**Product brief: pick and place machine for circuit boards**

**Who and why**
- Contract electronics makers change jobs several times a day. They compare bids on parts placed per hour, floor space and price.
- The machine takes surface-mount parts from tape feeders and sets them on boards that pass through it.

**Work**
- 90,000 small parts an hour, sustained
- Placed within 50 µm
- At least 140 different parts on 8 mm tape loaded at once (178 mm reels, EIA-481)
- Larger parts up to 50 mm square, 20 mm tall and 40 g; their wider feeders are bought separately
- Boards from 120 x 60 mm to 350 x 350 mm, 0.6 to 3.5 mm thick, with 6 mm kept free along both guided edges
- Parts for the next job can be prepared while the machine runs, and 35 feeders exchanged within five minutes, without tools

**Fitting into the line**
- Boards travel 900 mm above the floor, with the front guide fixed
- Neighbours' belts begin within 25 mm of our board openings
- Floor space: 1.9 m along the line, 2.8 m deep
- Mass up to 2,700 kg; at most 0.5 N/mm² under the feet
- Supply: three-phase 200 V, 2.49 kW; air at 0.5 MPa

**Duty and safety**
- Indoors, 20 hours a day
- Opening an access cover or pressing an emergency stop removes drive power; IEC 60204-1 applies

**Business**
- 300 machines a year
- Works cost below €90,000, feeders excluded

# The design

**What 90,000 an hour asks**

One head with eight nozzles would have to finish a round trip every 0.32 s. From the front feeders to the middle of a 350 mm board is 315 mm, so at 2 m/s the travel alone takes 0.32 s. I therefore use two heads, which gives each 0.64 s for eight parts.

**Two banks on each side**

A bank of 40 feeders at 12 mm pitch needs a carrier 590 mm wide. Four in a row take 2.36 m and break the 1.9 m limit. Two at the front and two at the rear fit, and give 160 slots.

Each head hangs on its own beam, and both beams share one pair of Y rails. Ball screws would need a separate screw for each beam on each side. With linear motors, both beams use the same magnet tracks. The price is that the beams block each other: the nozzle rows stay at least 158 mm apart. When the rear head works on the last 13 mm toward the front guide, the front head must back off its feeders.

**Thrust, and what stops the beams**

I estimate 41 kg for a beam and 11 kg for a head, both still to be weighed. Two coils give each beam 2,000 N peak and 680 N lasting, so 2,000 / 52 = 38 m/s² in bursts and 13 m/s² continuously. The X motor gives 560 N peak and 190 N lasting: 51 and 17 m/s².

A runaway beam at 2 m/s carries 104 J, and full thrust over the 15 mm stroke adds 30 J. Two 150 J absorbers share this at each end. If the beams meet head-on, two absorbers take 119 J each and bottom with 3 mm left between the heads. In X, 22 J plus 6 J meets a 35 J absorber.

**Light beams on heavy iron**

The base is a ribbed iron bed bolted and dowelled between two ribbed iron side frames. Solid sides of the same outline, 1,560 x 918 x 100 mm, would weigh about 1 t each and leave too little of the 2,700 kg. The ribbed frames keep a 22 mm web. Grey iron also damps better than a welded frame.

The beam is an A356 aluminium casting, 150 mm high and 90 mm deep, with a 14 mm web behind the magnets. Iron would weigh 2.7 times as much. Carbon fibre would be stiffer for its mass, but the cost aim rules it out. With a sideways second moment of about 2.1 million mm⁴ over 1,364 mm, the head's 11 x 38 = 418 N bends the beam about 0.15 mm; its own inertia adds more. The head must let this settle before it places. A motor and scale at each end of the beam keep it square.

**Eight nozzles at twice the feeder pitch**

Nozzles stand 24 mm apart, so all eight can pick from every second slot in one stroke. A rotary head would pick one part after another.

Each nozzle has its own ball-screw motor. Its 0.064 N m on a 10 mm lead gives about 35 N after losses. Accelerating 0.2 kg at 50 m/s² takes 10 N and the return spring up to 9 N, which leaves 16 N for the rotor. The spring, 0.8 mm wire with 24 coils, lifts with 3.9 N at the top against 2 N of weight, so nozzles rise when power fails. An acetal rod inside keeps it from buckling.

A hollow-shaft motor turns each nozzle. Half a turn in 0.1 s of a 40 g, 50 mm square part needs 0.021 N m, against 0.03 lasting. Vacuum passes down the shaft. The large nozzle's 5 mm bore holds 19.6 mm² x 0.085 MPa = 1.7 N, over four times the weight of 40 g. Sideways only friction from this force holds the part, while peak X acceleration alone pulls with 0.04 x 51 = 2.0 N; lifting at 50 m/s² would take 2.4 N. Heavy parts must therefore be accelerated more gently.

**Holding a board by its edge**

Only 6 mm of edge is free. A 3 mm belt and a 1.5 mm clamp blade fit side by side within 5.1 mm, under a lip that covers 5 mm. Squeezing the board from its sides would bow thin ones.

A table rises 40 mm and lifts the support pins and blades together, pressing the board against the lips. The steel table weighs about 11 kg, so a 300 N drive leaves some 190 N for clamping. A 0.3 N m brake on the 4 mm lead holds about 470 N without power. The rear rail moves between 50 and 401 mm on two guides, and its arches clear the lowered pins by 4 mm. Its screw drive also gives 300 N, to move little more than the rail's friction. Each belt motor pulls about 7 N; a 1.5 kg board at 2 m/s² needs 3 N.

**Changing a job by the trolley**

Lifting out 35 feeders singly would use up the five minutes, so each bank rolls out whole. A loaded trolley weighs about 100 kg, on four castors rated 60 kg each. Reels are 14.4 mm wide, more than the feeder pitch, so they sit in two tiers of 20.

Two tapered pins gather 3 mm of misalignment, and an air cylinder locks one of them. The 16 mm pins have 0.3 mm play in their holes, so the camera must find the pick positions again after docking. Two stands with eight slots each hold feeders being prepared, within the spare depth.

**Covers that open and stop the drives**

Four hoods give access from both sides. Each weighs about 12 kg. Open at 48°, two 200 N gas springs act 125 mm from the hinge: 50 N m against about 36 N m of weight. Hood switches, trolley seating switches and two emergency stops feed a two-channel relay, which opens the contactor and the amplifiers' safe torque off.

**Making 300 a year**

Bed, frames and beams are sand cast: patterns are affordable at 300 to 600 pieces, while dies of this size are not. They have draft, rounded pockets and stock on the faces to be milled. Both rail seats of a beam are cut in one set-up.

Covers are 2 mm steel, laser cut, bent, welded and powder coated, without press tools. The 4,800 nozzle slides a year and the saddles, stops and conveyor posts are milled from 6061. Spindles and nozzles are turned from 420 stainless and hardened. The rear half repeats the front half turned round, so beams, heads, hoods and docks are common, which serves the cost aim. Guides, motors, scales, feeders, cameras and controls are bought.

**Cables and hoses**

Electrics sit on a tray under the bed, with two fans blowing in through one side door and two blowing out through the other. Motor, signal, power and vacuum lines reach each head through a Y chain and an X chain. The X chain bends its inner lines to 36 mm, only five diameters of a 7 mm cable. That keeps it low under the roof but makes these lines a wear item.

**Order of assembly and service**

The base comes first, then the electrical tray, Y rails, conveyor and docks. Each gantry, with its head fitted, is lowered onto its carriages, and its stops and absorbers follow. Posts, side covers and the roof with its hoods follow; trolleys roll in last. The side covers go on 40 mm forward and slide back, to pass the absorbers' tails. With a trolley out, a plate comes off to reach the electrics.

**Check against the brief**

- **Rate: missed.** The rear head is 585 mm from the middle of a 350 mm board. Its round trip takes 2 x (0.585 / 2 + 2 / 38) = 0.69 s before it picks anything, and the front head's takes 0.42 s. One nozzle stroke to pick and one to place, at 0.8 m/s, add 0.35 s. Even with all eight nozzles moving at once, the two heads would reach only about 65,000 an hour. Peak thrust cannot last, most parts are set down one by one, and the beams wait for each other over the boards, so the sustained rate is lower, still to be timed. No small change closes this gap, so I must ask the buyer: will the timed rate do, or should two machines share the 90,000, at twice the floor space and price, if each proves good for 45,000?
- **50 µm: to be tested**, including settling; the time that the 0.15 mm bend needs to die out must first be worked out and added to the cycle.
- **Tapes: met** once all 160 slots hold feeders; 86 are fitted here, and dummies close the rest. The outermost 14 slots at each end of a side are beyond the head's far nozzle, which limits picking eight at once.
- **Large parts:** size met, passing 15 mm above the parked nozzles; holding 40 g in motion to be tested, once an acceleration limit has been worked out from friction and tilting.
- **Boards: met** for width, free edge and 3.5 mm thickness, with 4.5 mm under the lips. Clamping at 0.6 mm isn't shown: the lift stops 0.5 mm below the lips, which leaves 0.1 mm for all tolerances, so the pins and blade legs must be longer. Our belt's level run ends 32 mm inside the opening's face; with the neighbour's 25 mm the gap is 57 mm, just under half of the shortest board. That leaves 3 mm before it tips, less if its front is heavier, so the end pulleys must move closer to the opening.
- **Preparation while running: met** with a fifth trolley, delivered with each machine at a higher works cost. The stands hold only 16 feeders and have one power socket, so preparing a whole bank takes a spare trolley; it carries 40 feeders, enough for the 35. **Five-minute exchange: to be tested**, with such a trolley.
- **Transport height and fixed front guide: met**, 900 mm.
- **Floor space: met**, 1.60 m along the line, and 2.50 m over the empty stands or about 2.74 m with feeders on them. The mains gland is on the rear face: on the side, the cord would stand 47 mm beyond the board opening, where a neighbour only 25 mm away could pinch it. At the rear it drops to the floor beside the trolley's way, and the set-up stand reaches further out.
- **Mass: met**, 2,400 kg as fitted; feeders and reels for the other 74 slots add 60 kg, still within 2,700 kg. **Foot pressure: met** once levelled, below 0.4 N/mm² under 145 mm feet.
- **Supply:** 200 V and 0.5 MPa met; 2.49 kW, or 7.2 A a phase, to be tested.
- **20-hour duty: to be tested**, X chain first: its lines must be rated for constant flexing at 36 mm, or the chain needs a wider bend.
- **Stops and IEC 60204-1: to be tested.**
- **Volume:** the processes suit 300 a year. **Cost: not costed**, and to be added up against €90,000 before release; common halves, cast beams and sheet work without press tools serve it.

The model below has only four trolleys; the fifth is a repeat of the others and does not hold up its release. The buyer's answer on the rate does, and so do the cost sum and the changes to the pins, blade legs and end pulleys.

design.py (build123d, millimetres) builds the pieces and their assembly, and ends with product, the parts list, where each made piece names the folder of its shop programs. Its other words: bodies: what moves as one, the first standing still; joins: how the copies of a body hold; joints: a tree, each at 0 in the pose drawn; stops: copies that meet at the end of a range; loops: pins that close a linkage; couples: gears, screws, belts and cables; followers: pushed along until they touch; springs: their two ends; cables: drawn only; order: each copy with the way it comes from, and how far; show: about six seconds of the product at work; yearly: how many are made in a year; spec: the ratings, loads, sizes and flows of such a product; drives: what moves each axis; tools: tool points with their payload; tolerances: datums, sizes and fits that matter, by piece. Part 1 of 6:

FILE: design.py
"""Twin-gantry SMT placement machine with two eight-nozzle in-line heads and four feeder trolleys."""
import math

from build123d import *

X, Y, Z = Vector(1, 0, 0), Vector(0, 1, 0), Vector(0, 0, 1)
CUT = Mode.SUBTRACT
HERE = Location()
ENDS = {"front": HERE, "rear": Rot(0, 0, 180)}  # the rear half is the front half, turned round
PITCH = {2: 0.4, 2.5: 0.45, 3: 0.5, 4: 0.7, 5: 0.8, 6: 1, 8: 1.25, 10: 1.5, 12: 1.75, 16: 2, 24: 3}  # ISO 261
CLEARANCE = {2: 2.4, 2.5: 2.9, 3: 3.4, 4: 4.5, 5: 5.5, 6: 6.6, 8: 9, 10: 11, 12: 13.5, 16: 17.5}  # ISO 273
COUNTERBORE = {3: 6.5, 4: 8.2, 5: 9.8, 6: 11, 8: 15, 10: 18}
CLINCH = {4: (5.4, 7.9), 5: (6.4, 8.7)}  # self-clinching nuts: shank, body
CAP, BUTTON = "ISO4762", "ISO7380"
HEADS = {CAP: {2.5: (4.5, 2.5, 2), 3: (5.5, 3, 2.5), 4: (7, 4, 3), 5: (8.5, 5, 4), 6: (10, 6, 5), 8: (13, 8, 6), 10: (16, 10, 8), 16: (24, 16, 14)},
         BUTTON: {3: (5.7, 1.65, 2), 4: (7.6, 2.2, 2.5), 5: (9.5, 2.75, 3), 6: (10.5, 3.3, 4)}}  # head across, high, key
WHITE, GREY, BLACK = "#d2d2d2 paint", "#9c9c9c paint", "#1b1b1b paint"
SHEET_STEEL, PLATE_STEEL, ALUMINIUM, STAINLESS = "steel DC01", "mild steel S235", "aluminium 6061-T6", "stainless steel 304"


class Screws:
    """A screw pattern, shared by the pieces that it joins: where the heads bear, the way the shanks point, and how much they clamp."""

    def __init__(self, kind, d, length, grip, way, heads):
        self.kind, self.d, self.length, self.grip, self.way, self.heads = kind, d, length, grip, way, [Vector(p) for p in heads]

    def moved(self, *places):
        way = (places[0] * Pos(self.way)).position - places[0].position
        return Screws(self.kind, self.d, self.length, self.grip, way, [(place * Pos(p)).position for place in places for p in self.heads])

    def side(self, s):
        """The pattern of the right side (1) as it lies on the left (-1)."""
        return Screws(self.kind, self.d, self.length, self.grip, Vector(s * self.way.X, self.way.Y, self.way.Z), [(s * p.X, p.Y, p.Z) for p in self.heads])


def row(count, pitch, middle=0):
    return [middle + (k - (count - 1) / 2) * pitch for k in range(count)]


def square(a, b=None):
    return [(u * a / 2, v * (b or a) / 2) for u in (-1, 1) for v in (-1, 1)]


def rect(u0, u1, v0, v1, r=0):
    return [(u0, v0, r), (u1, v0, r), (u1, v1, r), (u0, v1, r)]


def toward(at, way):
    """A place whose z axis points along way."""
    return Location(Plane(origin=at, z_dir=way))


# ---- body
SIDE_X, FRONT_Y, REAR_POST_Y, ROOF_Z = 765, -840, 962, 1440
COVER_T = 2
SKIRT_Z, WAIST_Z, SILL_Z = 100, 650, 1078  # foot of the black panels; black meets white; white meets grey
HINGE_Y, HOOD_HEEL_Y = -290, -570  # the slanted seam between side cover and hood
BAY_X, BAYS = 360, (-1, 1)
TRANSPORT_Z = 900  # SMEMA
# ---- cast base
FRAME_IN, FRAME_OUT, FRAME_Y, FRAME_FOOT_Z, FRAME_TOP_Z, FRAME_WEB = 663, SIDE_X - COVER_T, 780, 102, 1020, 22
FRAME_DRAFT, POCKET_DRAFT, FRAME_STOCK = 1.2, 2, 3
FOOT_RIB_Z = 138
screw_boss = lambda y: [(y - 14, FOOT_RIB_Z, 12), (y - 14, 172, 10), (y + 14, 172, 10), (y + 14, FOOT_RIB_Z, 12)]
FRAME_POCKETS = [rect(y0, y1, 722, 982, 14) for y0, y1 in ((-745, -574), (-546, -410), (-384, 176), (202, 374), (402, 688))] \
    + [rect(y0, y1, 612, 690, 14) for y0, y1 in ((-745, -400), (-370, 370), (400, 748))] + [rect(-310, 212, FOOT_RIB_Z, 582, 14)] \
    + [[(y0, FOOT_RIB_Z, 14), *screw_boss(y), (y1, FOOT_RIB_Z, 14), (y1, 582, 14), (y0, 582, 14)] for y0, y, y1 in ((-745, -447, -338), (240, 339, 733))]
FRAME_RELIEF = rect(716, 750, 722, 982, 14)
FRAME_CLAMP_YS, FRAME_CLAMP_ZS, BED_CLAMP_XS, BED_CLAMP_YS = (-680, -490, 300, 620), (510, 770), (-570, -250, 250, 570), (-20, 200)  # holes that hold the castings on the mill
BOARD_WINDOW, DOOR_WINDOW = rect(-362, 150, 815, 945, 15), rect(-280, 180, 205, 440, 20)
BED_Y, BED_Z, BED_FLANGE, BED_DEPTH, BED_TOP, BED_RIB = 380, 680, 70, 200, 28, 22
BED_SCREWS = Screws(CAP, 16, 50, FRAME_WEB, -X, [(FRAME_IN + FRAME_WEB, y, 650) for y in row(6, 120)])
BED_DOWELS, DOWEL_D, DOWEL_L = [(FRAME_IN, y, 650) for y in (-240, 240)], 12, 40
FEET = [(s * 710, y) for s in (-1, 1) for y in (-660, 715)]
FOOT_D, FOOT_T, FOOT_BOSS_Z, STUD_D, STUD_THREAD, LOCK_RING_D, LOCK_RING_T = 145, 17, 42, 38, 24, 85, 18
# ---- side covers
POST_X, POST_RETURN, POST_KNEE_Z, POST_TOP_Y = 677, 45, 990, 905
SEAM = 2
COVER_SCREWS = Screws(BUTTON, 5, 12, COVER_T, -X, [(SIDE_X, y, z) for y, z in ((-560, 935), (388, 935), (702, 935), (-560, 705), (-214, 705), (119, 705), (434, 705), (739, 705))])
PANEL_ROWS = (157, 597)
panel_screws = lambda *spots: Screws(BUTTON, 5, 12, COVER_T, -X, [(SIDE_X, y, z) for y, z in spots])
FRONT_PANEL_SCREWS = panel_screws(*[(y, z) for y in (-447, -762) for z in PANEL_ROWS])
DOOR_SCREWS = panel_screws(*[(y, z) for y in (-324, 226) for z in PANEL_ROWS])
REAR_PANEL_SCREWS = panel_screws((339, 157), (470, 597), (745, 300))
PANEL_FRONT_Y, PANEL_REAR_Y, DOOR_Y, DOOR_Z = -805, 937, (-336, 238), (116, 624)
PANEL_JOINT_Y = DOOR_Y[1] + 2 * SEAM  # the strips over and under the door are butt-welded to the rear panel and ground flush
AIR_RECESS = [(270, 205, 3), (388, 205, 3), (388, 133, 3), (621, 133, 3), (621, 470, 3), (270, 470, 3)]
HATCH = rect(-800, -345, 366, 550, 4)
FAN_PLATE, FANS, FAN_SIZE, FAN_HOLES = rect(-322, 215, 372, 545, 4), [(-225, 458), (130, 458)], 120, 105
FAN_SCREWS = Screws(BUTTON, 4, 20, 10, -X, [(SIDE_X + 8, y + u, z + v) for y, z in FANS for u, v in square(FAN_HOLES)])
DOOR_PULL_AT, DOOR_PULL = (175, 245), (30, 50)
PORT_X, PORT_Y, PORT_Z = 800, (-385, 135), (745, 986)  # the raised frame round the board opening
OPENING_Y, OPENING_Z, SHUTTER_Y = (-315, 100), (854, 930), (-340, 122)
SHUTTERS = {"upper": (OPENING_Z[1], 976), "lower": (780, OPENING_Z[0])}
SHUTTER_SCREWS = {k: Screws(BUTTON, 4, 8, COVER_T, -X, [(PORT_X, y, z) for y in (-329, 111) for z in (z0 + 12, z1 - 12)]) for k, (z0, z1) in SHUTTERS.items()}
ROOF_SCREWS = Screws(BUTTON, 5, 8, COVER_T, -Z, [(SIDE_X - 18, y, ROOF_Z) for y in row(3, 230)])
# ---- centre posts and aprons
SPINE_X, NECK_X, POST_Z, SHOULDER_Z, NOSE_R = 120, 45, 657, 957, 25
STOP_Z, LAMP_BUTTON_Z, MAIN_SWITCH_Z, SELECTOR_X, SELECTOR_Z, SWITCH_HOLE = 992, 1040, 895, 724, 881, 22.3  # IEC 60947-5-1
BARREL_L, CONTACTS_DEEP = 12, 42
LEG_X, LEG_T, LEG_FRONT_Y = NECK_X - COVER_T, 5, -800
LEG_SCREWS = Screws(CAP, 10, 30, 10, -Z, [(x, -362, BED_Z + 10) for x in (-20, 20)])
POST_SCREWS = Screws(BUTTON, 5, 8, COVER_T, -X, [(NECK_X, -785, z) for z in (675, 715)])
SPINE_SCREWS = Screws(BUTTON, 4, 6, COVER_T, Y, [(x, FRONT_Y, SILL_Z + 9) for x in (-40, 40)])
SPINE_ROOF_SCREWS = Screws(BUTTON, 5, 8, COVER_T, -Y, [(x, HINGE_Y + 1 + COVER_T, ROOF_Z - 24) for x in (-70, 70)])
TOWER_LEAD_HOLE, TOWER_LEAD_Z, SCREEN_LEAD_Y, STRAP_T = 20, ROOF_Z - 22, FRONT_Y + 14, 4
APRON_Y, APRON_X = -820, (SPINE_X, FRAME_IN)
APRON_MID, APRON_HALF = sum(APRON_X) / 2, (APRON_X[1] - APRON_X[0]) / 2
APRON_SCREWS = Screws(BUTTON, 5, 10, COVER_T, X, [(APRON_HALF - COVER_T, -762, z) for z in (975, 1000)])
GUARD_Y = -790
GUARD_SCREWS = Screws(BUTTON, 5, 10, COVER_T, X, [(FRAME_IN - COVER_T, -762, z) for z in (705, 925)])
# ---- hoods; their frame is the hood's middle
HOOD_MID, HOOD_HALF = (SIDE_X - COVER_T + SPINE_X + SEAM) / 2, (SIDE_X - COVER_T - SPINE_X - SEAM) / 2
WINDOW_Z, WINDOW_T, MULLION = (1127, 1373), 3, 27
WINDOW_SCREWS = Screws(BUTTON, 4, 8, WINDOW_T, Y, [(s * (HOOD_HALF - 12), FRONT_Y - WINDOW_T, 1250) for s in (-1, 1)])
HANDLE_L, HANDLE_Z = 195, 1102
HANDLE_SCREWS = Screws(BUTTON, 6, 16, COVER_T, -Y, [(s * 84, FRONT_Y + COVER_T, HANDLE_Z) for s in (-1, 1)])
RIB_X, RIB_T, HOOD_OPEN = 280, 3, 48
HINGES, HINGE_Z, HINGE_L = (-245, 245), ROOF_Z + 5, 60
STRUT_FOOT, STRUT_HEAD, STRUT_RISE = (-400, 1385), (-690, 1412), 11
STRUT_L, STRUT_STROKE, STRUT_THREAD, SPACER_L = 385, 150, 12.5, 5
TIE_T, TIE_Z = 8, (STRUT_FOOT[1] - 13, STRUT_FOOT[1] + 13)  # the ties run across the roof, from gas spring to gas spring
TIE_XS = [s * HOOD_MID + side * (RIB_X + SPACER_L + TIE_T / 2) for s in BAYS for side in (-1, 1)]
STOP_R, STOP_ANGLE, STOP_SLOT = 60, 67, 14  # a screw's head in each tie meets the end of a curved slot in the hood's rib
round_hinge = lambda r, angle: (HINGE_Y - r * math.sin(math.radians(angle)), HINGE_Z - r * math.cos(math.radians(angle)))  # from straight down, forward
HOOD_STOP_SCREW = Screws(CAP, 8, 10, 0, X, [(RIB_X + SPACER_L, *round_hinge(STOP_R, STOP_ANGLE))])
STRUT_SHUT = math.dist(STRUT_FOOT, STRUT_HEAD)
SWITCH_STRAP_T = 5
HOOD_SWITCH_Y = (APRON_Y + COVER_T + SWITCH_STRAP_T, APRON_Y + COVER_T + SWITCH_STRAP_T + 12)
HOOD_SWITCH_SCREWS = Screws(CAP, 4, 16, 12, -Y, [(x, HOOD_SWITCH_Y[1], SILL_Z - 14) for x in (-11, 11)])
# ---- screen, tower, set-up stands
SCREEN_W, SCREEN_Z, SCREEN_Y, SCREEN_MOUNT_Z = 228, (1160, 1528), (-900, -860), 1310
SCREEN_SCREWS = Screws(CAP, 4, 30, 22, -Y, [(u, FRONT_Y + COVER_T, SCREEN_MOUNT_Z + v) for u, v in square(100)])  # VESA 100
TOWER_AT, TOWER_D, TOWER_TIERS = (-50, 10, ROOF_Z), 66, (358, 396, 434)
TOWER_SCREWS = Screws(BUTTON, 4, 8, 4, -Z, [(27 * math.cos(a * math.tau / 3), 27 * math.sin(a * math.tau / 3), 4) for a in range(3)])
STAND_SOCKET = (-740, FRONT_Y, 726)
STAND_Z, STAND_W, STAND_T, STAND_REACH = 765, 112, 3, {"front": 300, "rear": 400}
STAND_POSTS = {"front": (FRONT_Y, -1), "rear": (REAR_POST_Y, 1)}
STAND_SCREWS = {end: Screws(BUTTON, 5, 8, STAND_T, X, [(-SIDE_X - STAND_T, y - way * 28, z) for z in (675, 745)]) for end, (y, way) in STAND_POSTS.items()}
SLOT_PLATE_AT = {end: Pos(-SIDE_X - STAND_T + STAND_W / 2, y + way * (STAND_REACH[end] - 150), STAND_Z) for end, (y, way) in STAND_POSTS.items()}
SLOT_PLATE_SCREWS = Screws(BUTTON, 4, 10, STAND_T, Z, [(0, y, -STAND_T) for y in (-80, 80)])
AIR_UNIT_AT = (-FRAME_IN - FRAME_WEB, 470, 370)
AIR_UNIT_SCREWS = Screws(CAP, 6, 14, 4, X, [(-4, y, 45) for y in (-40, 40)])
# ---- earth tabs, each as its foot and the way that it points
TAB_L = 10
side_tab = lambda s, where: (Vector(s * FRAME_OUT, *{"door": (-50, 400), "front": (-420, 500), "rear": (420, 520), "cover": (-820, 700)}[where]), X * -s)
POST_TAB, SPINE_TAB, ROOF_TAB = (Vector(0, FRONT_Y + COVER_T, 945), Y), (Vector(0, -700, ROOF_Z - COVER_T), -Z), (Vector(30, 150, ROOF_Z - COVER_T), -Z)
apron_tab = lambda s: (Vector(-s * 180, APRON_Y + COVER_T, 1045), Y)
HOOD_TAB, HINGE_TAB = (Vector(60, -380, ROOF_Z - COVER_T), -Z), (Vector(-60, HINGE_Y + 1, 1390), -Y)
# ---- trolleys; their frame is the middle of the bay
TROLLEY_X, TROLLEY_Y, TROLLEY_T, CASTOR_Z, TRAY_Z, LIP_Z, TRAY_BACK_Y = 295, (-1048, -450), 4, 93, 128, 155, -780
INSIDE_X = TROLLEY_X - TROLLEY_T
CASTOR_BLOCK, CASTOR_X, CASTOR_TRAIL, WHEEL_D = (77, 60), 258, 24, 75
CASTOR_YS = (TROLLEY_Y[0] + CASTOR_BLOCK[1] / 2, TROLLEY_Y[1] - CASTOR_BLOCK[1] / 2)
CASTOR_XS = (CASTOR_X, 150)  # the inner pair stands closer together
LOW_TUBE_Y, TOP_TUBE_Y, TOP_TUBE_Z, TUBE_WALL = TROLLEY_Y[1] - CASTOR_BLOCK[1] - 20, TRAY_BACK_Y + 40, 540, 4
FEEDER_PITCH, FEEDER_COUNT, FEEDER_KEY, PICK_Y = 12, 40, (5, 5), -450
SLOTS = row(FEEDER_COUNT, FEEDER_PITCH)
LOADED = {("front", -1): range(FEEDER_COUNT), ("front", 1): range(FEEDER_COUNT), ("rear", -1): range(17, 23), ("rear", 1): ()}  # dummy feeders close the rest of the rear banks
TABLE_X, TABLE_Y, TABLE_Z, TAPE_SLOT_Y = 265, (-740, -BED_Y), (745, 775), (-430, -400)
UPRIGHT_X, UPRIGHT_T = 250, 5
TABLE_SCREWS = Screws(CAP, 8, 20, UPRIGHT_T, Z, [(226, y, TABLE_Z[0] - UPRIGHT_T) for y in (-675, -545)])
DOCK_PIN_X, DOCK_PIN_Z, DOCK_PIN_D, PLUG_Z = 200, 757, 16, 728
PLUG_SCREWS = Screws(CAP, 4, 35, 28, Z, [(x, -390, TABLE_Z[0] - 28) for x in (-22, 22)])
FEEDER_HEEL, CONTACTS_Y = (-745, 787), TABLE_Y[0] - 22
CONTACT_SCREWS = Screws(CAP, 5, 30, TABLE_Y[0] - CONTACTS_Y, Y, [(x, CONTACTS_Y, 759) for x in (-150, 150)])
REEL_D, REEL_W, TAPE_W, TAPE_T, PACK_R = 178, 14.4, 8, 0.8, 78  # EIA-481
UPPER_REEL, LOWER_REEL, BAR_D, ROD_D, TAPE_END = (-943, 493), (-915, 221), 28, 10, (-872, 786.8)
under = lambda reel, d, side: (reel[0] + side * 0.6 * (REEL_D + d) / 2, reel[1] - 0.8 * (REEL_D + d) / 2)  # where a bar carries a reel
BARS = [under(UPPER_REEL, BAR_D, -1), (-920, 640)]
RODS = [under(LOWER_REEL, ROD_D, -1), under(LOWER_REEL, ROD_D, 1), (-805, 335)]
ARM_T, COMB_Z = 3, 482
ARM_SCREWS = Screws(BUTTON, 5, 8, ARM_T, -X, [(UPRIGHT_X + ARM_T, -752, z) for z in (595, 680)])
BAR_SCREWS = Screws(BUTTON, 6, 12, ARM_T, -X, [(UPRIGHT_X + ARM_T, y, z) for y, z in BARS])
ROD_SCREWS = Screws(BUTTON, 5, 10, TROLLEY_T, X, [(-TROLLEY_X, y, z) for y, z in RODS])
COMB_SCREWS = Screws(BUTTON, 4, 8, COVER_T, Y, [(x, TRAY_BACK_Y - COVER_T, TOP_TUBE_Z) for x in (-200, 200)])
DIVIDERS, DIVIDER_T, DIVIDER_TABS = row(FEEDER_COUNT // 2 + 1, 2 * FEEDER_PITCH, FEEDER_PITCH / 2), 1.5, (-1005, -825)
HANDLE_D, HANDLE_BEND_R, HANDLE_FOOT, HANDLE_LEAN, GRIP_Z, GRIP_Y = 20, 50, (-748, 425), 31, 838, (-1125, -1015)
handle_at = lambda z: HANDLE_FOOT[0] - (z - HANDLE_FOOT[1]) * math.tan(math.radians(HANDLE_LEAN))
PUSH_SCREWS = Screws(BUTTON, 6, 16, TROLLEY_T, -X, [(TROLLEY_X, handle_at(z), z) for z in (437, 493)])
DRAWER_X, DRAWER_PLAY, DRAWER_Y, DRAWER_Z, PULL_Z = 165, 0.3, (-1040, LOW_TUBE_Y - 20), (14, 116), 70
DRAWER_SCREWS = Screws(BUTTON, 5, 8, COVER_T, Y, [(x, DRAWER_Y[0], z) for x in (-138, 138) for z in (37, 90)])
# ---- gantries; their frame has y = 0 on the nozzle row, and the head's frame x = 0 in the middle of the row
Y_TRAVEL, X_TRAVEL, HEAD_AT = (-14, 755), 511, -306
# profile rails to catalogue sizes, with only every second fixing hole (size 9: every third)
RAILS = {25: dict(w=23, h=22, waist=16.6, pitch=120, screw=6, hole=7, head=11, sink=9, top=40, gap=5.5, wide=48, long=84, steel=58, holes=square(35), thread=6, deep=8),
         15: dict(w=15, h=15, waist=11, pitch=120, screw=4, hole=4.5, head=7.5, sink=5.3, top=28, gap=4.3, wide=34, long=61.4, steel=39.4, holes=square(26), thread=4, deep=5),
         9: dict(w=9, h=6.5, waist=7.4, pitch=60, screw=3, hole=3.5, head=6, sink=3.5, top=10, gap=2, wide=20, long=21.5, steel=10.5, holes=[(0, -7.5), (0, 7.5)], thread=3, deep=3)}
rail_holes = lambda size, length: row(int((length - 12) // RAILS[size]["pitch"]) + 1, RAILS[size]["pitch"])
rail_screws = lambda size, length, screw: Screws(CAP, RAILS[size]["screw"], screw, RAILS[size]["h"] - RAILS[size]["sink"], -Z, [(x, 0, RAILS[size]["h"] - RAILS[size]["sink"]) for x in rail_holes(size, length)])
carriage_screws = lambda size, screw, grip: Screws(CAP, RAILS[size]["thread"], screw, grip, -Z, [(u, v, RAILS[size]["top"] + grip) for u, v in RAILS[size]["holes"]])
lying = lambda at, along, up: Location(Plane(origin=at, x_dir=along, z_dir=up))
Y_RAIL_L, Y_RAIL_X, Y_TRACK_X = 1480, 682, 734
TRACK_L, TRACK_W, TRACK_T, COIL_T, Y_COIL_L, X_COIL_L = 240, 48, 12, 27, 320, 180
TRACK_SCREWS = Screws(CAP, 5, 16, 6, -Z, [(x, 0, 6) for x in (-80, 80)])
Y_RAIL_AT = lying((Y_RAIL_X, 0, FRAME_TOP_Z), Y, Z)
Y_TRACKS_AT = [lying((Y_TRACK_X, y, FRAME_TOP_Z), Y, Z) for y in row(6, TRACK_L)]
SADDLE_X, SADDLE_Y, SADDLE_Z, Y_CARRIAGES = (645, 758), (-270, 52), (1060, 1080), (-225, 10)
SADDLE_MID = sum(SADDLE_Y) / 2
ABSORBERS = {"Y": dict(d=20, pitch=1.5, body=80, stroke=15, rod=6, flats=24, nut=6), "X": dict(d=12, pitch=1, body=56, stroke=10, rod=4, flats=14, nut=4)}  # catalogue sizes
Y_STOP_X, Y_STOP_Y, Y_STOP_Z, STOP_T = 705, 750, 1066, 22
HOLDER_X, HOLDER_Z, HOLDER_W, HOLDER_H, HOLDER_OUT = 678, SADDLE_Z[1] + 15, 56, 30, 39  # each beam's absorber meets the other's striker, and bottoms before the laser sensors meet
HOLDER_SCREWS = Screws(CAP, 8, 45, HOLDER_H, -Z, [(x, SADDLE_Y[1] - STOP_T / 2, SADDLE_Z[1] + HOLDER_H) for x in row(2, 38, HOLDER_X)])
Y_STOP_SCREWS = Screws(CAP, 8, 65, 50, -Z, [(x, Y_STOP_Y + 11, FRAME_TOP_Z + 50) for x in (680, 740)])
FRAME_TOP_SCREWS = [rail_screws(25, Y_RAIL_L, 25).moved(Y_RAIL_AT), TRACK_SCREWS.moved(*Y_TRACKS_AT), Y_STOP_SCREWS, Y_STOP_SCREWS.moved(Pos(0, -2 * Y_STOP_Y - 22, 0))]
SADDLE_SCREWS = carriage_screws(25, 20, 13).moved(*[Pos(0, y, 0) * Y_RAIL_AT for y in Y_CARRIAGES])
Y_COIL_SCREWS = Screws(CAP, 5, 20, 13, -Z, [(Y_TRACK_X, y, SADDLE_Z[0] + 13) for y in row(4, 85, SADDLE_MID)])
Y_READER_AT = lying((FRAME_IN - 11, -97, SADDLE_Z[0]), Y, -Z)
READER_SCREWS = lambda grip: Screws(CAP, 3, grip + 6, grip, Z, [(x, 0, -grip) for x in (-6, 6)])
BEAM_X, BEAM_Y, BEAM_Z, CHANNEL_Z, BEAM_WALL = 705, (-200, -110), (1080, 1230), (1109, 1201), 10
CHANNEL_Y = BEAM_Y[1] - TRACK_T
BEAM_SCREWS = Screws(CAP, 8, 25, 11, Z, [(x, y, SADDLE_Z[1] - 11) for x in (655, 688) for y in (-180, -137)])
X_RAIL_L, X_RAIL_ZS, X_TRACK_Z, X_SCALE_Z, X_CARRIAGES = 1260, (1097, 1213), 1144, 1183, (-85, 85)
X_RAILS_AT = [lying((0, BEAM_Y[1], z), X, Y) for z in X_RAIL_ZS]
X_TRACKS_AT = [lying((x, CHANNEL_Y, X_TRACK_Z), X, Y) for x in row(5, TRACK_L)]
X_STOP_X, X_STOP_Y, X_STOP_OUT = 652, -78, 10
X_STOP_SCREWS = Screws(CAP, 6, 60, 50, -Y, [(X_STOP_X + 11, CHANNEL_Y + 50, X_TRACK_Z + dz) for dz in (-18, 18)])
CHAIN_W, CHAIN_H, CHAIN_SPARE, LANES, SERVICE_LANES, LANE_Z = 42, 30, 90, row(3, 10), row(4, 8), 16
X_CHAIN_Y, X_CHAIN_R, Y_CHAIN_R, TROUGH_Z, CHAIN_PLATE_T = -170, 40, 65, 1104, 4
Y_CHAIN_END = PICK_Y + sum(BEAM_Y) / 2
Y_CHAIN_FIXED = Y_CHAIN_END + sum(Y_TRAVEL) / 2
chain_screws = lambda at, across: Screws(CAP, 4, 10, 4, -Z, [Vector(at) + across * d + Z * 4 for d in (-11, 11)])
X_CHAIN_SCREWS = [chain_screws((10, X_CHAIN_Y, BEAM_Z[1]), Y), chain_screws((HEAD_AT + 10, X_CHAIN_Y, BEAM_Z[1] + 2 * X_CHAIN_R), Y)]
Y_CHAIN_SCREWS = [chain_screws((Y_TRACK_X, Y_CHAIN_FIXED - 10, TROUGH_Z), X), chain_screws((Y_TRACK_X, Y_CHAIN_END - 10, TROUGH_Z + 2 * Y_CHAIN_R), X)]
BOX_X, BOX_Y, BOX_H = (560, 640), (-196, -144), 36
BOX_SCREWS = Screws(CAP, 4, 10, 3, -Z, [(x, -137, BEAM_Z[1] + 3) for x in (570, 630)])
COIL_LEAD = (716, -230)
CHAIN_PLATE_SCREWS = Screws(CAP, 5, 12, CHAIN_PLATE_T, -Z, [(675, y, BEAM_Z[1] + CHAIN_PLATE_T) for y in (-180, -140)])
# ---- heads
NOZZLES, NOZZLE_PITCH, Z_TRAVEL, LASER_TRAVEL, TIP_Z = 8, 2 * FEEDER_PITCH, 60, 20, 958
STATIONS = row(NOZZLES, NOZZLE_PITCH)
LASER_X, CAMERA_X = STATIONS[-1] + NOZZLE_PITCH, STATIONS[0] - NOZZLE_PITCH
PLATE_X, PLATE_Y, PLATE_Z = 120, (-82, -72), (992, 1356)
GUIDE_Z, SHELF_Z, ARM_Z, SCREW_Y, Z_LEAD = (992, 1004), (1140, 1150), (1095, 1105), -39, 10
Z_RAIL_L, Z_CARRIAGE_Z, NUT_END_Z, SPINDLE_D, SPINDLE_Z, O_RING_BORE = 100, 1120, 1089, 6, (TIP_Z + 13, 1085), 4.5
Z_RAIL_AT, Z_CARRIAGE_AT = lying((0, PLATE_Y[1], SHELF_Z[0] - Z_RAIL_L / 2), Z, Y), lying((0, PLATE_Y[1], Z_CARRIAGE_Z), Z, Y)
Z_RAIL_SCREWS = rail_screws(9, Z_RAIL_L, 8).moved(Z_RAIL_AT)
SLIDE_SCREWS = carriage_screws(9, 8, 5.5).moved(Z_CARRIAGE_AT)
Z_MOTOR_SCREWS = Screws(CAP, 2.5, 10, 3, -Z, [(0, SCREW_Y + dy, SHELF_Z[1] + 3) for dy in (-17.5, 17.5)])
THETA_SCREWS = Screws(CAP, 2.5, 10, 4, -Z, [(0, y, ARM_Z[1] + 4) for y in (-14.5, 14.5)])
X_CARRIAGE_SCREWS = carriage_screws(15, 10, 5.5).moved(*[Pos(x, 0, 0) * at for at in X_RAILS_AT for x in X_CARRIAGES])
X_COIL_SCREWS = Screws(CAP, 5, 12, 4.5, -Y, [(x, PLATE_Y[0] + 4.5, X_TRACK_Z + dz) for x in (-48, 48) for dz in (-12, 14)])
X_READER_AT = lying((0, PLATE_Y[0], X_SCALE_Z), X, -Y)
SHELF_SCREWS = Screws(CAP, 4, 12, 5.5, Y, [(x, PLATE_Y[1] - 5.5, sum(SHELF_Z) / 2) for x in (-72, 0, 96)])
GUIDE_SCREWS = Screws(CAP, 4, 20, 10, Y, [(x, PLATE_Y[0], sum(GUIDE_Z) / 2) for x in (-84, 0, 84)])
TIPS, TIP_L, COLLAR_D, COLLAR_Z = {"Chip": (1.8, 1), "Middle": (3.5, 1.7), "Large": (8.5, 5)}, 5, 15, 10  # outside, inside; at 85 kPa they hold 0.07, 0.19 and 1.7 N
LASER_Z, HANGER_Y = (945, 971), (22, 34)
LASER_SCREWS = Screws(CAP, 3, 30, 22, Z, [(LASER_X + dx, sum(HANGER_Y) / 2, LASER_Z[0] + 4) for dx in (-5, 5)])
SLIDE_Y, LASER_LEG_T, LASER_CARRIAGE_AT = PLATE_Y[1] + RAILS[9]["top"], 11.5, Pos(0, 0, -45) * Z_CARRIAGE_AT  # the laser's slide has a second carriage, and a leg down to the sensor
LASER_LEG_SCREWS = carriage_screws(9, 14, LASER_LEG_T).moved(LASER_CARRIAGE_AT)
LASER_FOOT_SCREWS = LASER_SCREWS.moved(Pos(0, SLIDE_Y + 6 - sum(HANGER_Y) / 2, 0))
SPRING_Y, SPRING_L, SPRING_ROD_D, SPRING_ROD_L = -24, ARM_Z[0] - GUIDE_Z[1], 10, 100
VALVES_Z, DRIVER_Z = (1236, 1266), (1238, 1296)
VALVE_SCREWS = Screws(CAP, 4, 12, 4, -Y, [(x, PLATE_Y[1] + 4, sum(VALVES_Z) / 2) for x in (-105, 105)])
DRIVER_SCREWS = Screws(CAP, 4, 12, 4, Y, [(x, PLATE_Y[0] - 4, 1280) for x in (-108, 108)])
CHAIN_BRACKET_SCREWS = Screws(CAP, 4, 12, CHAIN_PLATE_T, Y, [(x, PLATE_Y[0] - CHAIN_PLATE_T, 1330) for x in (-15, 15)])
HEAD_BOARD, HEAD_BOARD_HOLES, BOARD_T, STANDOFF_L = (130, 60), (120, 50), 1.6, 10
HEAD_BOARD_AT = lying((0, PLATE_Y[1] + STANDOFF_L, 1324), -X, Y)
LEAD_SLOT_Z, HEAD_WINDOW = 1277, (74, 106, 1296, 1336)
board_screws = lambda holes: Screws(CAP, 3, 6, BOARD_T, -Z, [(u, v, BOARD_T) for u, v in square(*holes)])
HEAD_COVER_SCREWS = Screws(BUTTON, 3, 8, 1.5, -X, [(PLATE_X + 1.5, sum(PLATE_Y) / 2, z) for z in (1185, 1318)])
# ---- conveyor; a rail's frame has y = 0 on its guiding face
FIXED_Y, WIDTH, WIDTHS = -310, 250, (50, 401)  # a board runs with 0.5 to spare
RAIL_X, RAIL_T, RAIL_Z, EDGE = 795, 10, (850, TRANSPORT_Z + 4.5), 3.5  # SMEMA: 3 of edge support; boards 0.5 to 4 thick pass under the lips
PULLEY_X, PULLEY_D, BELT_T = 768, 24, 1
PULLEY_Z = TRANSPORT_Z - BELT_T - PULLEY_D / 2
POST_XS, POST_T, WIDTH_SCREW_Z, WIDTH_LEAD, MOTOR_POST_Y = (-500, 0, 500), 12, 830, 4, 190
POST_Y = -RAIL_T - POST_T / 2
RAIL_SCREWS = Screws(CAP, 4, 16, 5.5, -Y, [(x, 5.5 - RAIL_T, 861) for x in (-10, 10)])
LIP_SCREWS = Screws(BUTTON, 4, 8, 2, -Z, [(x, -RAIL_T / 2, RAIL_Z[1] + 2) for x in row(5, 220)])
BELT_MOTOR_SCREWS = Screws(CAP, 3, 10, 6.5, -Y, [(PULLEY_X + dx, 6.5 - RAIL_T, PULLEY_Z) for dx in (-18.4, 18.4)])  # NEMA 14, on its diagonal
SENSOR_XS = (-690, -25, 445, 690)
FOOT_SCREWS = lambda length, grip: Screws(CAP, 4, length, grip, -Z, [(u, v, grip) for u, v in square(26)])
WIDTH_RAIL_L = 440
WIDTH_RAILS_AT = [lying((x, -72, BED_Z), Y, Z) for x in POST_XS[::2]]
NUT_SCREWS = lambda grip: Screws(CAP, 4, grip + 6, grip, -Z, [(x, 0, grip) for x in (-13.5, 13.5)])
WIDTH_MOTOR_SCREWS = Screws(CAP, 3, 16, POST_T, Y, [(u, MOTOR_POST_Y, WIDTH_SCREW_Z + v) for u, v in square(31)])  # NEMA 17
LIFTS, LIFT_Y, LIFT_SIZE, LIFT_Z, LIFT_TRAVEL = (-235, 235), -105, (410, 414), (792, 800), 40
PIN_L, ARCH_X, ARCH_Z = 64, (60, 410), 868  # with the table down, the moving rail passes over the support pins
BLADE_Y, BLADE_TOP, BLADE_TRAVEL, BLADE_LEG_X, BLADE_STUDS, BLADE_STUD_Z = (EDGE + 0.1, EDGE + 1.6), TRANSPORT_Z - 1, 5.5, 180, (-120, 120), 889
GUIDE_POST_X, GUIDE_POST_D, GUIDE_POST_THREAD = 150, 20, 10
GUIDE_POSTS = [(x + s * GUIDE_POST_X, LIFT_Y) for x in LIFTS for s in (-1, 1)]
LIFT_MOTOR_L = 80
LIFT_SCREW_L = LIFT_Z[0] + LIFT_TRAVEL - BED_Z - LIFT_MOTOR_L
LIFT_MOTOR_SCREWS = Screws(CAP, 4, 12, 4, -Z, [(0, y, BED_Z + 4) for y in (-27, 27)])
BUSH_SCREWS = Screws(CAP, 5, 16, 8, Z, [(u, v, LIFT_Z[0] - 8) for u, v in square(30.4)])
PIN_GRID = [(u, v) for u in row(4, 80) for v in row(4, 100)]
SUPPORT_PINS = [(u, v) for u, v in PIN_GRID if abs(u) > 100 and v < 0]
BOARD_SIZE, WORK_Y, WAY_OUT = (330, WIDTH - 0.5), FIXED_Y + WIDTH / 2, 1230
# ---- docks; their frame is the middle of the bay
DOCK_Y, DOCK_Z, LOCK_STROKE = (-BED_Y, -BED_Y + 30), 785, 10
DOCK_MID = sum(DOCK_Y) / 2
DOCK_SCREWS = Screws(CAP, 10, 110, 94, -Z, [(x, DOCK_MID, BED_Z + 94) for x in (-140, 140)])
LOCK_L = 45
LOCK_SCREWS = Screws(CAP, 3, 50, LOCK_L, -Z, [(DOCK_PIN_X + d, DOCK_MID + d, DOCK_Z + LOCK_L) for d in (-9, 9)])  # ISO 21287
CUTTER_SCREWS = Screws(CAP, 6, 70, 56, Y, [(x, DOCK_Y[0] - 56, BED_Z + 17) for x in (-256, 256)])
PILLARS, PILLAR_L, RACK_X, RACK_T, RACK_STEP, RACK_DIP = (-104, 104), 120, 116, 10, 3, 1
RACK_Z = DOCK_Z + PILLAR_L
PILLAR_SCREWS = lambda grip: Screws(BUTTON, 6, max(12, grip + 8), grip, -Z, [(x, DOCK_MID, RACK_Z + grip) for x in PILLARS])
UP_CAMERA_SCREWS = Screws(CAP, 5, 20, 10, Z, [(0, PICK_Y + dy, BED_Z) for dy in (-20, 20)])
BED_TOP_SCREWS = [DOCK_SCREWS.moved(*[end * Pos(s * BAY_X, 0, 0) for end in ENDS.values() for s in BAYS]), rail_screws(15, WIDTH_RAIL_L, 16).moved(*WIDTH_RAILS_AT),
                  FOOT_SCREWS(16, 8).moved(*[Pos(x, FIXED_Y + POST_Y, BED_Z) for x in POST_XS], Pos(0, MOTOR_POST_Y + POST_T / 2, BED_Z)), LIFT_MOTOR_SCREWS.moved(*[Pos(x, LIFT_Y, 0) for x in LIFTS])]
DOCK_PORT, LIFT_PORT, WIDTH_PORT, BELT_PORTS, BED_PORT_D = (60, -300), (0, -150), (0, 290), ((585, -270), (-585, -60)), 25
BED_PORTS = [(e * (s * BAY_X + DOCK_PORT[0]), e * DOCK_PORT[1]) for e in (1, -1) for s in BAYS] + [LIFT_PORT, WIDTH_PORT, *BELT_PORTS]
# ---- electrical bay
BAY_Y, BAY_Z, BAY_T, BAY_WALL_Z = 330, 153, 4, 470
CABLE_WINDOW, SERVICE_X, SERVICE_Z = rect(-38, 38, 372, 448, 12), (75, 615), (200, 440)
SERVICE_SCREWS = Screws(BUTTON, 4, 8, COVER_T, Y, [(x, -BAY_Y - BAY_T - COVER_T, sum(SERVICE_Z) / 2) for x in row(2, SERVICE_X[1] - SERVICE_X[0] + 20)])
BAY_SCREWS = Screws(CAP, 8, 20, BAY_T, X, [(FRAME_IN - BAY_T, y, 126) for y in row(3, 260)])
UNITS = {"Servo amplifier": ((60, 170, 170), [(e * x, e * -170) for e in (1, -1) for x in row(3, 80, 470)]), "Supply 24 V": ((115, 215, 50), [(420, 170)]), "Supply 48 V": ((115, 215, 50), [(550, 170)]),
         "Breaker": ((54, 80, 75), [(-70, -220)]), "Mains filter": ((60, 160, 70), [(-160, -180)]), "Contactor": ((45, 80, 90), [(-250, -220)]), "Safety relay": ((23, 100, 110), [(70, -210)]),
         "Computer": ((300, 220, 120), [(-60, 160)]), "Vacuum pump": ((250, 140, 170), [(-480, -200)]), "Valve island": ((140, 60, 50), [(230, 230)]),
         "Earth bar": ((24, 120, 25), [(150, -200)]), "Fuse block": ((60, 80, 70), [(260, -220)])}
unit_screws = lambda name: Screws(CAP, 4, 8, 3, -Z, [(0, s * (UNITS[name][0][1] / 2 + 8), 3) for s in (-1, 1)])
IO_BOARD, IO_BOARD_HOLES, IO_BOARD_AT = (130, 80), (120, 70), Pos(230, 40, BAY_Z + STANDOFF_L)
MAINS_INLET, GLAND_HOLE, CABLE_GROOVE = (735, PANEL_REAR_Y, 556), 25.4, (538, 574, 46)  # the groove runs through the ribs, behind the panels; the inlet is in line with it
# ---- plugs on the two boards, and cable ways
HEAD_PLUGS = {"trunk": (-40, 12), "laser": (-40, -12), "valves": (-4, -22), "camera": (-4, 22), "encoder": (40, -12), "driver": (40, 12)}
IO_PLUGS = {"supply": (-52, 12), "bus": (-50, -12), "tower": (50, 12), "valves": (42, -14),
            **{f"fan {k + 1}": (u, -32) for k, u in enumerate(row(4, 20))}, **{f"input {k + 1}": (u, 32) for k, u in enumerate(row(6, 16))}}
PLUG_H, RISER_Y, LEG_WAY_Y, UNDER_BED_Z = 6, -789.5, -720, 452
POWER, SIGNAL, MOTOR, HOSE, EARTH = "black rubber", "#6a6e72 plastic", "#e07818 plastic", "#3a78d0 plastic", "#9cc020 plastic"


# ======================================================================== features that the pieces are built from
PIECES = {}


def made(name, material, finish, **more):
    def note(make):
        PIECES[name] = {"folder": make.__name__[5:], "material": material, "finish": finish, **more}
        return make
    return note


def bought(name, sold_as, material, finish, grams, **more):
    def note(make):
        PIECES[name] = {"bought": sold_as, "material": material, "finish": finish, "grams": grams, **more}
        return make
    return note


def standard(name, code):
    def note(make):
        PIECES[name] = {"bought": code}
        return make
    return note


def thread(d, start, end, male=False, pitch=None):
    return {"male": male, "d": d, "pitch": pitch or PITCH[d], "from": list(start), "to": list(end)}


def threads(*patterns):
    """The tapped holes that a bought unit has for these screws."""
    return [thread(s.d, p + s.way * s.grip, p + s.way * (s.length + 2 * PITCH[s.d])) for s in patterns for p in s.heads]


def outline(corners):
    """A sketch through corners (u, v), or (u, v, radius) where the corner is rounded; corners in space are (x, y, z, radius)."""
    flat = min(map(len, corners)) == 2 or all(len(c) == 3 for c in corners)
    points = [Vector(c[:2] if flat else c[:3]) for c in corners]
    radii = [c[-1] if len(c) == (3 if flat else 4) else 0 for c in corners]
    runs = []
    for k, (p, r) in enumerate(zip(points, radii)):
        back, on = (points[k - 1] - p).normalized(), (points[(k + 1) % len(points)] - p).normalized()
        half = math.radians(back.get_angle(on)) / 2
        runs.append([p + back * (r / math.tan(half)), p + (back + on).normalized() * (r / math.sin(half) - r), p + on * (r / math.tan(half))] if r else [p])
    edges = [Edge.make_three_point_arc(*run) for run in runs if len(run) == 3]
    edges += [Edge.make_line(a[-1], b[0]) for a, b in zip(runs, runs[1:] + runs[:1]) if (a[-1] - b[0]).length > 1e-6]
    return Face(Wire(edges))


def slab(axis, start, end, *sketches, mode=Mode.ADD, draft=0):
    """Extrudes sketches along an axis; they are drawn in (y, z) for X, (x, z) for Y and (x, y) for Z. With draft they narrow toward the end."""
    plane = Plane.YZ if axis is X else Plane.XZ if axis is Y else Plane.XY
    way = axis * math.copysign(1, end - start)
    faces = [Pos(axis * start) * (plane * outline(corners)) for corners in sketches]
    faces = [face if face.normal_at().dot(way) > 0 else -face for face in faces]
    extrude(faces, amount=abs(end - start), dir=way, taper=draft, mode=mode)


def block(x0, x1, y0, y1, z0, z1, mode=Mode.ADD):
    with Locations(((x0 + x1) / 2, (y0 + y1) / 2, (z0 + z1) / 2)):
        Box(abs(x1 - x0), abs(y1 - y0), abs(z1 - z0), mode=mode)


def rod(d, length, way, *starts, mode=Mode.ADD):
    with Locations(*[toward(p, way) for p in starts]):
        Cylinder(d / 2, length, align=(Align.CENTER, Align.CENTER, Align.MIN), mode=mode)


def bore(d, depth, way, *mouths):
    rod(d, depth, way, *mouths, mode=CUT)


def turned(*corners, at=HERE, mode=Mode.ADD):
    """Revolves a half section (radius, z) about the z axis of a place."""
    revolve(at * (Plane.XZ * outline(corners)), axis=Axis.Z.located(at), mode=mode)


def clear(*patterns, sunk=0):
    """Clearance holes, with counterbores that reach sunk above the heads' seats."""
    for s in patterns:
        bore(CLEARANCE[s.d], s.grip + sunk, s.way, *[p - s.way * sunk for p in s.heads])
        if sunk:
            bore(COUNTERBORE[s.d], sunk, -s.way, *s.heads)


def tapped(d, depth, way, *mouths):
    """Blind threads, each with its core hole running on."""
    bore(d, depth, way, *mouths)
    bore(round(d - PITCH[d], 2), depth + 2 * PITCH[d], way, *mouths)


def tap(*patterns, through=0):
    """The tapped holes for screws: blind, or through a wall of that thickness."""
    for s in patterns:
        mouths = [p + s.way * s.grip for p in s.heads]
        if through:
            bore(s.d, through, s.way, *mouths)
        else:
            tapped(s.d, s.length - s.grip + 2 * PITCH[s.d], s.way, *mouths)


def nut_seats(*patterns):
    """The holes that a cover sheet has for the self-clinching nuts of these screws."""
    for s in patterns:
        bore(CLINCH[s.d][0], COVER_T, s.way, *[p + s.way * s.grip for p in s.heads])


def sockets(*patterns):
    """The tapped holes of a bought unit."""
    for s in patterns:
        bore(s.d, s.length - s.grip + 2 * PITCH[s.d], s.way, *[p + s.way * s.grip for p in s.heads])


def on(axis, level, corners):
    """A sketch as for slab, set into space at that level."""
    return [(*((level, c[0], c[1]) if axis is X else (c[0], level, c[1]) if axis is Y else (c[0], c[1], level)), c[2] if len(c) > 2 else 0) for c in corners]


def flange(a, b, way, depth):
    """A flange on the edge from a to b."""
    return [(*p, 0) for p in (Vector(a), Vector(b), Vector(b) + way * depth, Vector(a) + way * depth)]


def bent(t, inward, *faces, radii=None):
    """Sheet metal from its outside faces, drawn to sharp corners. The first edge of each further face lies on an edge of an
    earlier one and becomes a bend (inside radius t, or radii[number of the face]) with its reliefs. inward: the metal's side of the first face."""
    corners = [[Vector(c[:3]) for c in face] for face in faces]
    normals = [sum((a.cross(b) for a, b in zip(c, c[1:] + c[:1])), Vector()).normalized() for c in corners]
    metal, skins, bends = [inward], [outline(face) for face in faces], []
    strip = lambda p, q, way, depth: Face(Wire.make_polygon([p - way * 0.01, q - way * 0.01, q + way * depth, p + way * depth]))
    for k in range(1, len(faces)):
        a, b = corners[k][:2]
        along, length = (b - a).normalized(), (b - a).length
        i, p, q = next((i, p, q) for i in range(k) for p, q in zip(corners[i], corners[i][1:] + corners[i][:1])
                       if max((v - a).cross(along).length for v in (p, q)) < 1e-4 and min((v - a).dot(along) for v in (p, q)) < 1e-4 and max((v - a).dot(along) for v in (p, q)) > length - 1e-4)
        back, out, r = normals[i].cross(q - p).normalized(), normals[k].cross(along), (radii or {}).get(k, t)
        angle = math.pi - math.radians(back.get_angle(out))
        convex = out.dot(metal[i]) > 0
        metal.append(metal[i].rotate(Axis((0, 0, 0), (-back).cross(out)), math.degrees(angle)))
        outside = r + t if convex else r
        setback = outside * math.tan(angle / 2)
        skins[k] -= strip(a - along * 500, b + along * 500, out, setback)
        skins[i] -= strip(a, b, back, setback)
        for end, way in ((a, -along), (b, along)):
            stub = max((v - end).dot(way) for v in (p, q))
            skins[i] -= strip(end, end + way * t, back, setback + t) if stub > 12 else strip(end, end + way * (stub + 0.01), back, setback)
        turn = 1 if convex else -1
        centre = a + back * setback + metal[i] * (turn * outside)
        arcs = [[centre - m * (turn * radius) for m in (metal[i], (metal[i] + metal[k]).normalized(), metal[k])] for radius in (r, r + t)]
        ring = [Edge.make_three_point_arc(*arc) for arc in arcs] + [Edge.make_line(arcs[0][n], arcs[1][n]) for n in (0, 2)]
        bends.append(Solid.extrude(Face(Wire(ring)), b - a))
    add([Solid.extrude(skin.faces().sort_by(SortBy.AREA)[-1], m * t) for skin, m in zip(skins, metal)] + bends)


def make_screw(kind, d, length):  # without chamfers
    across, high, key = HEADS[kind][d]
    with BuildPart() as screw:
        crown = [(across / 2, high)] if kind == CAP else [(across / 2, 0.15 * high), (0.38 * across, 0.7 * high), (0.68 * key, high)]
        turned((0, -length), (d / 2, -length), (d / 2, 0), (across / 2, 0), *crown, (0, high))
        with BuildSketch(Plane.XY.offset(high)):
            RegularPolygon(key / 2, 6, major_radius=False)
        extrude(amount=-0.55 * high, mode=CUT)
    return screw.part


def clinch_nut(d):
    shank, body = CLINCH[d]
    with BuildPart() as nut:
        turned((d / 2, -0.9), (shank / 2, -0.9), (shank / 2, 0), (body / 2, 0), (body / 2, 2), (d / 2, 2))
    return nut.part


@standard("Clinch nut M4", "CLINCH M4")
def make_clinch_nut_m4():
    return clinch_nut(4)


@standard("Clinch nut M5", "CLINCH M5")
def make_clinch_nut_m5():
    return clinch_nut(5)


@bought("Earth tab", "weld-on earth plate 24 x 20 with a tab 6.3 x 0.8", "steel DC01", "nickel", 3)
def make_earth_tab():
    with BuildPart() as tab:
        slab(Z, 0, 0.8, rect(-12, 12, -10, 10, 2))
        block(-0.4, 0.4, -3.15, 3.15, 0, TAB_L)
    return tab.part


# ======================================================================== cast base
def side_frame_blank(s):
    """The side frame as it leaves the sand, with stock on its inner face, on its rail seat and under its feet: a ribbed tray, closed toward the trolleys."""
    with BuildPart() as frame:
        slab(X, s * (FRAME_IN - FRAME_STOCK), s * FRAME_OUT, rect(-FRAME_Y, FRAME_Y, FRAME_FOOT_Z - 5, FRAME_TOP_Z + 5, 10), draft=FRAME_DRAFT)
        slab(X, s * FRAME_OUT, s * (FRAME_IN + FRAME_WEB), *FRAME_POCKETS, draft=POCKET_DRAFT, mode=CUT)
        slab(X, s * FRAME_OUT, s * (FRAME_OUT - 58), FRAME_RELIEF, draft=POCKET_DRAFT, mode=CUT)
        floors = [f for f in frame.faces().filter_by(Axis.X) if FRAME_IN < s * f.center().X < FRAME_OUT - 1]
        fillet([e for f in floors for e in f.edges()], 6)
        slab(X, s * (FRAME_IN + FRAME_WEB), s * (FRAME_IN - FRAME_STOCK), BOARD_WINDOW, DOOR_WINDOW, draft=POCKET_DRAFT, mode=CUT)
        low, high, deep = CABLE_GROOVE
        slab(Y, -FRAME_Y, FRAME_Y, [(s * FRAME_OUT, low), (s * (FRAME_OUT - deep), low + 1, 4), (s * (FRAME_OUT - deep), high - 1, 4), (s * FRAME_OUT, high)], mode=CUT)
    return frame.part


def side_frame(s):
    with BuildPart() as frame:
        add(side_frame_blank(s))
        block(s * FRAME_IN, s * FRAME_OUT, -FRAME_Y, FRAME_Y, FRAME_FOOT_Z, FRAME_TOP_Z, mode=Mode.INTERSECT)
        clear(BED_SCREWS.side(s))
        bore(DOWEL_D, FRAME_WEB, X * s, *[(s * x, y, z) for x, y, z in BED_DOWELS])
        bore(STUD_THREAD, 48, Z, *[(x, y, FRAME_FOOT_Z) for x, y in FEET if x * s > 0])
        bore(CLEARANCE[6], FRAME_WEB, X * s, *[(s * FRAME_IN, y, z) for y in FRAME_CLAMP_YS for z in FRAME_CLAMP_ZS])
        outside = (COVER_SCREWS, FRONT_PANEL_SCREWS, DOOR_SCREWS, REAR_PANEL_SCREWS)
        tap(*[p.side(s) for p in outside], *[p.side(s) for p in FRAME_TOP_SCREWS], BAY_SCREWS.side(s))
        for p in (APRON_SCREWS.moved(Pos(APRON_MID, 0, 0)), GUARD_SCREWS):
            tap(p.side(s), p.side(-s).moved(ENDS["rear"]))
        if s < 0:
            tap(AIR_UNIT_SCREWS.moved(Pos(AIR_UNIT_AT)), through=FRAME_WEB)
    return frame.part


FOOT_THREADS = {s: [thread(STUD_THREAD, (x, y, FRAME_FOOT_Z), (x, y, FOOT_RIB_Z)) for x, y in FEET if x * s > 0] for s in (-1, 1)}


@made("Left side frame", "cast iron", BLACK, threads=FOOT_THREADS[-1])
def make_left_side_frame():
    return side_frame(-1)


@made("Right side frame", "cast iron", BLACK, threads=FOOT_THREADS[1])
def make_right_side_frame():
    return side_frame(1)


def bed_blank():
    """The bed as it leaves the sand: a ribbed table with a bolting flange, and stock on its top and its two ends."""
    with BuildPart() as bed:
        for z in (BED_Z + 4, BED_Z - BED_FLANGE):
            slab(Z, BED_Z, z, rect(-FRAME_IN - 5, FRAME_IN + 5, -BED_Y, BED_Y, 6), draft=FRAME_DRAFT)
        slab(Z, BED_Z - BED_FLANGE, BED_Z - BED_DEPTH, rect(-FRAME_IN + 25, FRAME_IN - 25, -BED_Y + 18, BED_Y - 18, 20), draft=FRAME_DRAFT)
        fillet(next(f for f in bed.faces().filter_by(Axis.Z) if abs(f.center().Z - BED_Z + BED_FLANGE) < 0.01).inner_wires()[0].edges(), 6)
        cell_x, cell_y = (2 * (FRAME_IN - 45) + BED_RIB) / 5, (2 * (BED_Y - 38) + BED_RIB) / 3
        cells = [rect(x - (cell_x - BED_RIB) / 2, x + (cell_x - BED_RIB) / 2, y - (cell_y - BED_RIB) / 2, y + (cell_y - BED_RIB) / 2, 22) for x in row(5, cell_x) for y in row(3, cell_y)]
        slab(Z, BED_Z - BED_DEPTH, BED_Z - BED_TOP, *cells, draft=1.5, mode=CUT)
        fillet([e for f in bed.faces().filter_by(Axis.Z) if abs(f.center().Z - BED_Z + BED_TOP) < 0.01 for e in f.edges()], 8)
    return bed.part


@made("Bed", "cast iron", BLACK)
def make_bed():
    with BuildPart() as bed:
        add(bed_blank())
        block(-FRAME_IN, FRAME_IN, -BED_Y, BED_Y, 0, BED_Z, mode=Mode.INTERSECT)
        for s in (-1, 1):
            tap(BED_SCREWS.side(s))
            bore(DOWEL_D, DOWEL_L / 2 + 2, X * -s, *[(s * x, y, z) for x, y, z in BED_DOWELS])
        tap(LEG_SCREWS.moved(*ENDS.values()), *BED_TOP_SCREWS)
        tapped(GUIDE_POST_THREAD, 18, -Z, *[(x, y, BED_Z) for x, y in GUIDE_POSTS])
        bore(BED_PORT_D, BED_TOP + 8, -Z, *[(x, y, BED_Z) for x, y in BED_PORTS])
        bore(CLEARANCE[6], BED_TOP, -Z, *[(x, y, BED_Z) for x in BED_CLAMP_XS for y in BED_CLAMP_YS])
    return bed.part

@standard("Bed dowel", f"ISO2338 {DOWEL_D}x{DOWEL_L}")
def make_bed_dowel():
    with BuildPart() as pin:
        turned((0, 0), (DOWEL_D / 2 - 0.5, 0), (DOWEL_D / 2, 1.5), (DOWEL_D / 2, DOWEL_L - 1.5), (DOWEL_D / 2 - 0.5, DOWEL_L), (0, DOWEL_L))
    return pin.part


@made("Foot", "free-cutting steel 11SMnPb30", "zinc steel")
def make_foot():
    with BuildPart() as foot:
        turned((0, 0), (FOOT_D / 2, 0), (FOOT_D / 2, FOOT_T - 2), (FOOT_D / 2 - 2, FOOT_T), (40, FOOT_T), (40, 32), (30, FOOT_BOSS_Z), (12.1, FOOT_BOSS_Z), (12.1, 22), (0, 22))
        bore(9, FOOT_T, Z, *[(57 * math.cos(a * math.tau / 4), 57 * math.sin(a * math.tau / 4), 0) for a in range(4)])
    return foot.part


@made("Levelling stud", "steel C45", "zinc steel", threads=[thread(STUD_THREAD, (0, 0, 84), (0, 0, 137), male=True)])
def make_levelling_stud():
    with BuildPart() as stud:
        turned((0, 24), (11, 24), (12, 25), (12, FOOT_BOSS_Z), (29, FOOT_BOSS_Z), (29, 54), (STUD_D / 2, 54), (STUD_D / 2, 78), (10, 78), (10, 84), (12, 84), (12, 135), (10, 137), (0, 137))
        with BuildSketch(Plane.XY.offset(FOOT_BOSS_Z)):
            Circle(30)
            RegularPolygon(25, 6, major_radius=False, mode=CUT)
        extrude(amount=12, mode=CUT)
    return stud.part


@made("Lock ring", "free-cutting steel 11SMnPb30", "zinc steel", threads=[thread(STUD_THREAD, (0, 0, 0), (0, 0, LOCK_RING_T))])
def make_lock_ring():
    with BuildPart() as ring:
        turned((STUD_THREAD / 2, 0), (LOCK_RING_D / 2 - 1, 0), (LOCK_RING_D / 2, 1), (LOCK_RING_D / 2, LOCK_RING_T), (STUD_THREAD / 2, LOCK_RING_T))
        for way in (X, -X):
            bore(8.2, 10, -way, way * (LOCK_RING_D / 2) + Z * (LOCK_RING_T / 2))  # for a hook spanner
    return ring.part


# ======================================================================== side covers
def side_cover(s):
    x, top, low, roof = s * SIDE_X, SILL_Z - SEAM, WAIST_Z + SEAM, ROOF_Z - COVER_T
    inward, post = X * -s, SIDE_X - POST_X
    knee, crest = Vector(x, REAR_POST_Y, POST_KNEE_Z), Vector(x, POST_TOP_Y, top)
    slope = (crest - knee).normalized()
    with BuildPart() as cover:
        bent(COVER_T, inward,
             on(X, x, [(FRONT_Y, low), (REAR_POST_Y, low), (REAR_POST_Y, POST_KNEE_Z), (POST_TOP_Y, top), (-HOOD_HEEL_Y - 1, top), (-HINGE_Y - 1, roof), (HINGE_Y + 1, roof), (HOOD_HEEL_Y + 1, top), (FRONT_Y, top)]),
             flange((x, FRONT_Y, low), (x, FRONT_Y, top), inward, post),
             flange((s * POST_X, FRONT_Y, low), (s * POST_X, FRONT_Y, top), Y, POST_RETURN),
             flange((x, REAR_POST_Y, low), (x, REAR_POST_Y, POST_KNEE_Z - 3), inward, post),
             flange((s * POST_X, REAR_POST_Y, low), (s * POST_X, REAR_POST_Y, POST_KNEE_Z - 3), -Y, POST_RETURN),
             flange(knee + slope * 3, crest - slope * 3, inward, post),
             flange((x, HINGE_Y + 10, roof), (x, -HINGE_Y - 10, roof), inward, 28))
        slab(X, x, x - s * COVER_T, rect(PORT_Y[0] + 12, PORT_Y[1] - 4, 815, 945, 5), mode=CUT)
        bore(SWITCH_HOLE, COVER_T, Y, (s * SELECTOR_X, FRONT_Y, SELECTOR_Z), *([STAND_SOCKET] if s < 0 else []))
        clear(COVER_SCREWS.side(s))
        nut_seats(ROOF_SCREWS.side(s), *(STAND_SCREWS.values() if s < 0 else ()))
    return cover.part


@made("Left side cover", SHEET_STEEL, WHITE)
def make_left_side_cover():
    return side_cover(-1)


@made("Right side cover", SHEET_STEEL, WHITE)
def make_right_side_cover():
    return side_cover(1)


def port_frame(s):
    x, (y0, y1), (z0, z1), depth = s * (PORT_X - COVER_T), PORT_Y, PORT_Z, PORT_X - COVER_T - SIDE_X
    rims = [((y0 + 4.5, z), (y1 - 4.5, z)) for z in PORT_Z] + [((y, z0 + 4.5), (y, z1 - 4.5)) for y in PORT_Y]
    with BuildPart() as frame:
        bent(COVER_T, X * -s, on(X, x, rect(y0, y1, z0, z1)), *[flange((x, *a), (x, *b), X * -s, depth) for a, b in rims])
        slab(X, x, x - s * COVER_T, rect(*OPENING_Y, OPENING_Z[0] - 14, OPENING_Z[1] + 14, 2), mode=CUT)
        nut_seats(*[p.side(s) for p in SHUTTER_SCREWS.values()])
    return frame.part


@made("Left port frame", SHEET_STEEL, WHITE)
def make_left_port_frame():
    return port_frame(-1)


@made("Right port frame", SHEET_STEEL, WHITE)
def make_right_port_frame():
    return port_frame(1)


def shutter(which):
    with BuildPart() as plate:
        slab(X, PORT_X - COVER_T, PORT_X, rect(*SHUTTER_Y, *SHUTTERS[which], 2))
        clear(SHUTTER_SCREWS[which])
    return plate.part


@made("Upper shutter", SHEET_STEEL, WHITE)
def make_upper_shutter():
    return shutter("upper")


@made("Lower shutter", SHEET_STEEL, WHITE)
def make_lower_shutter():
    return shutter("lower")
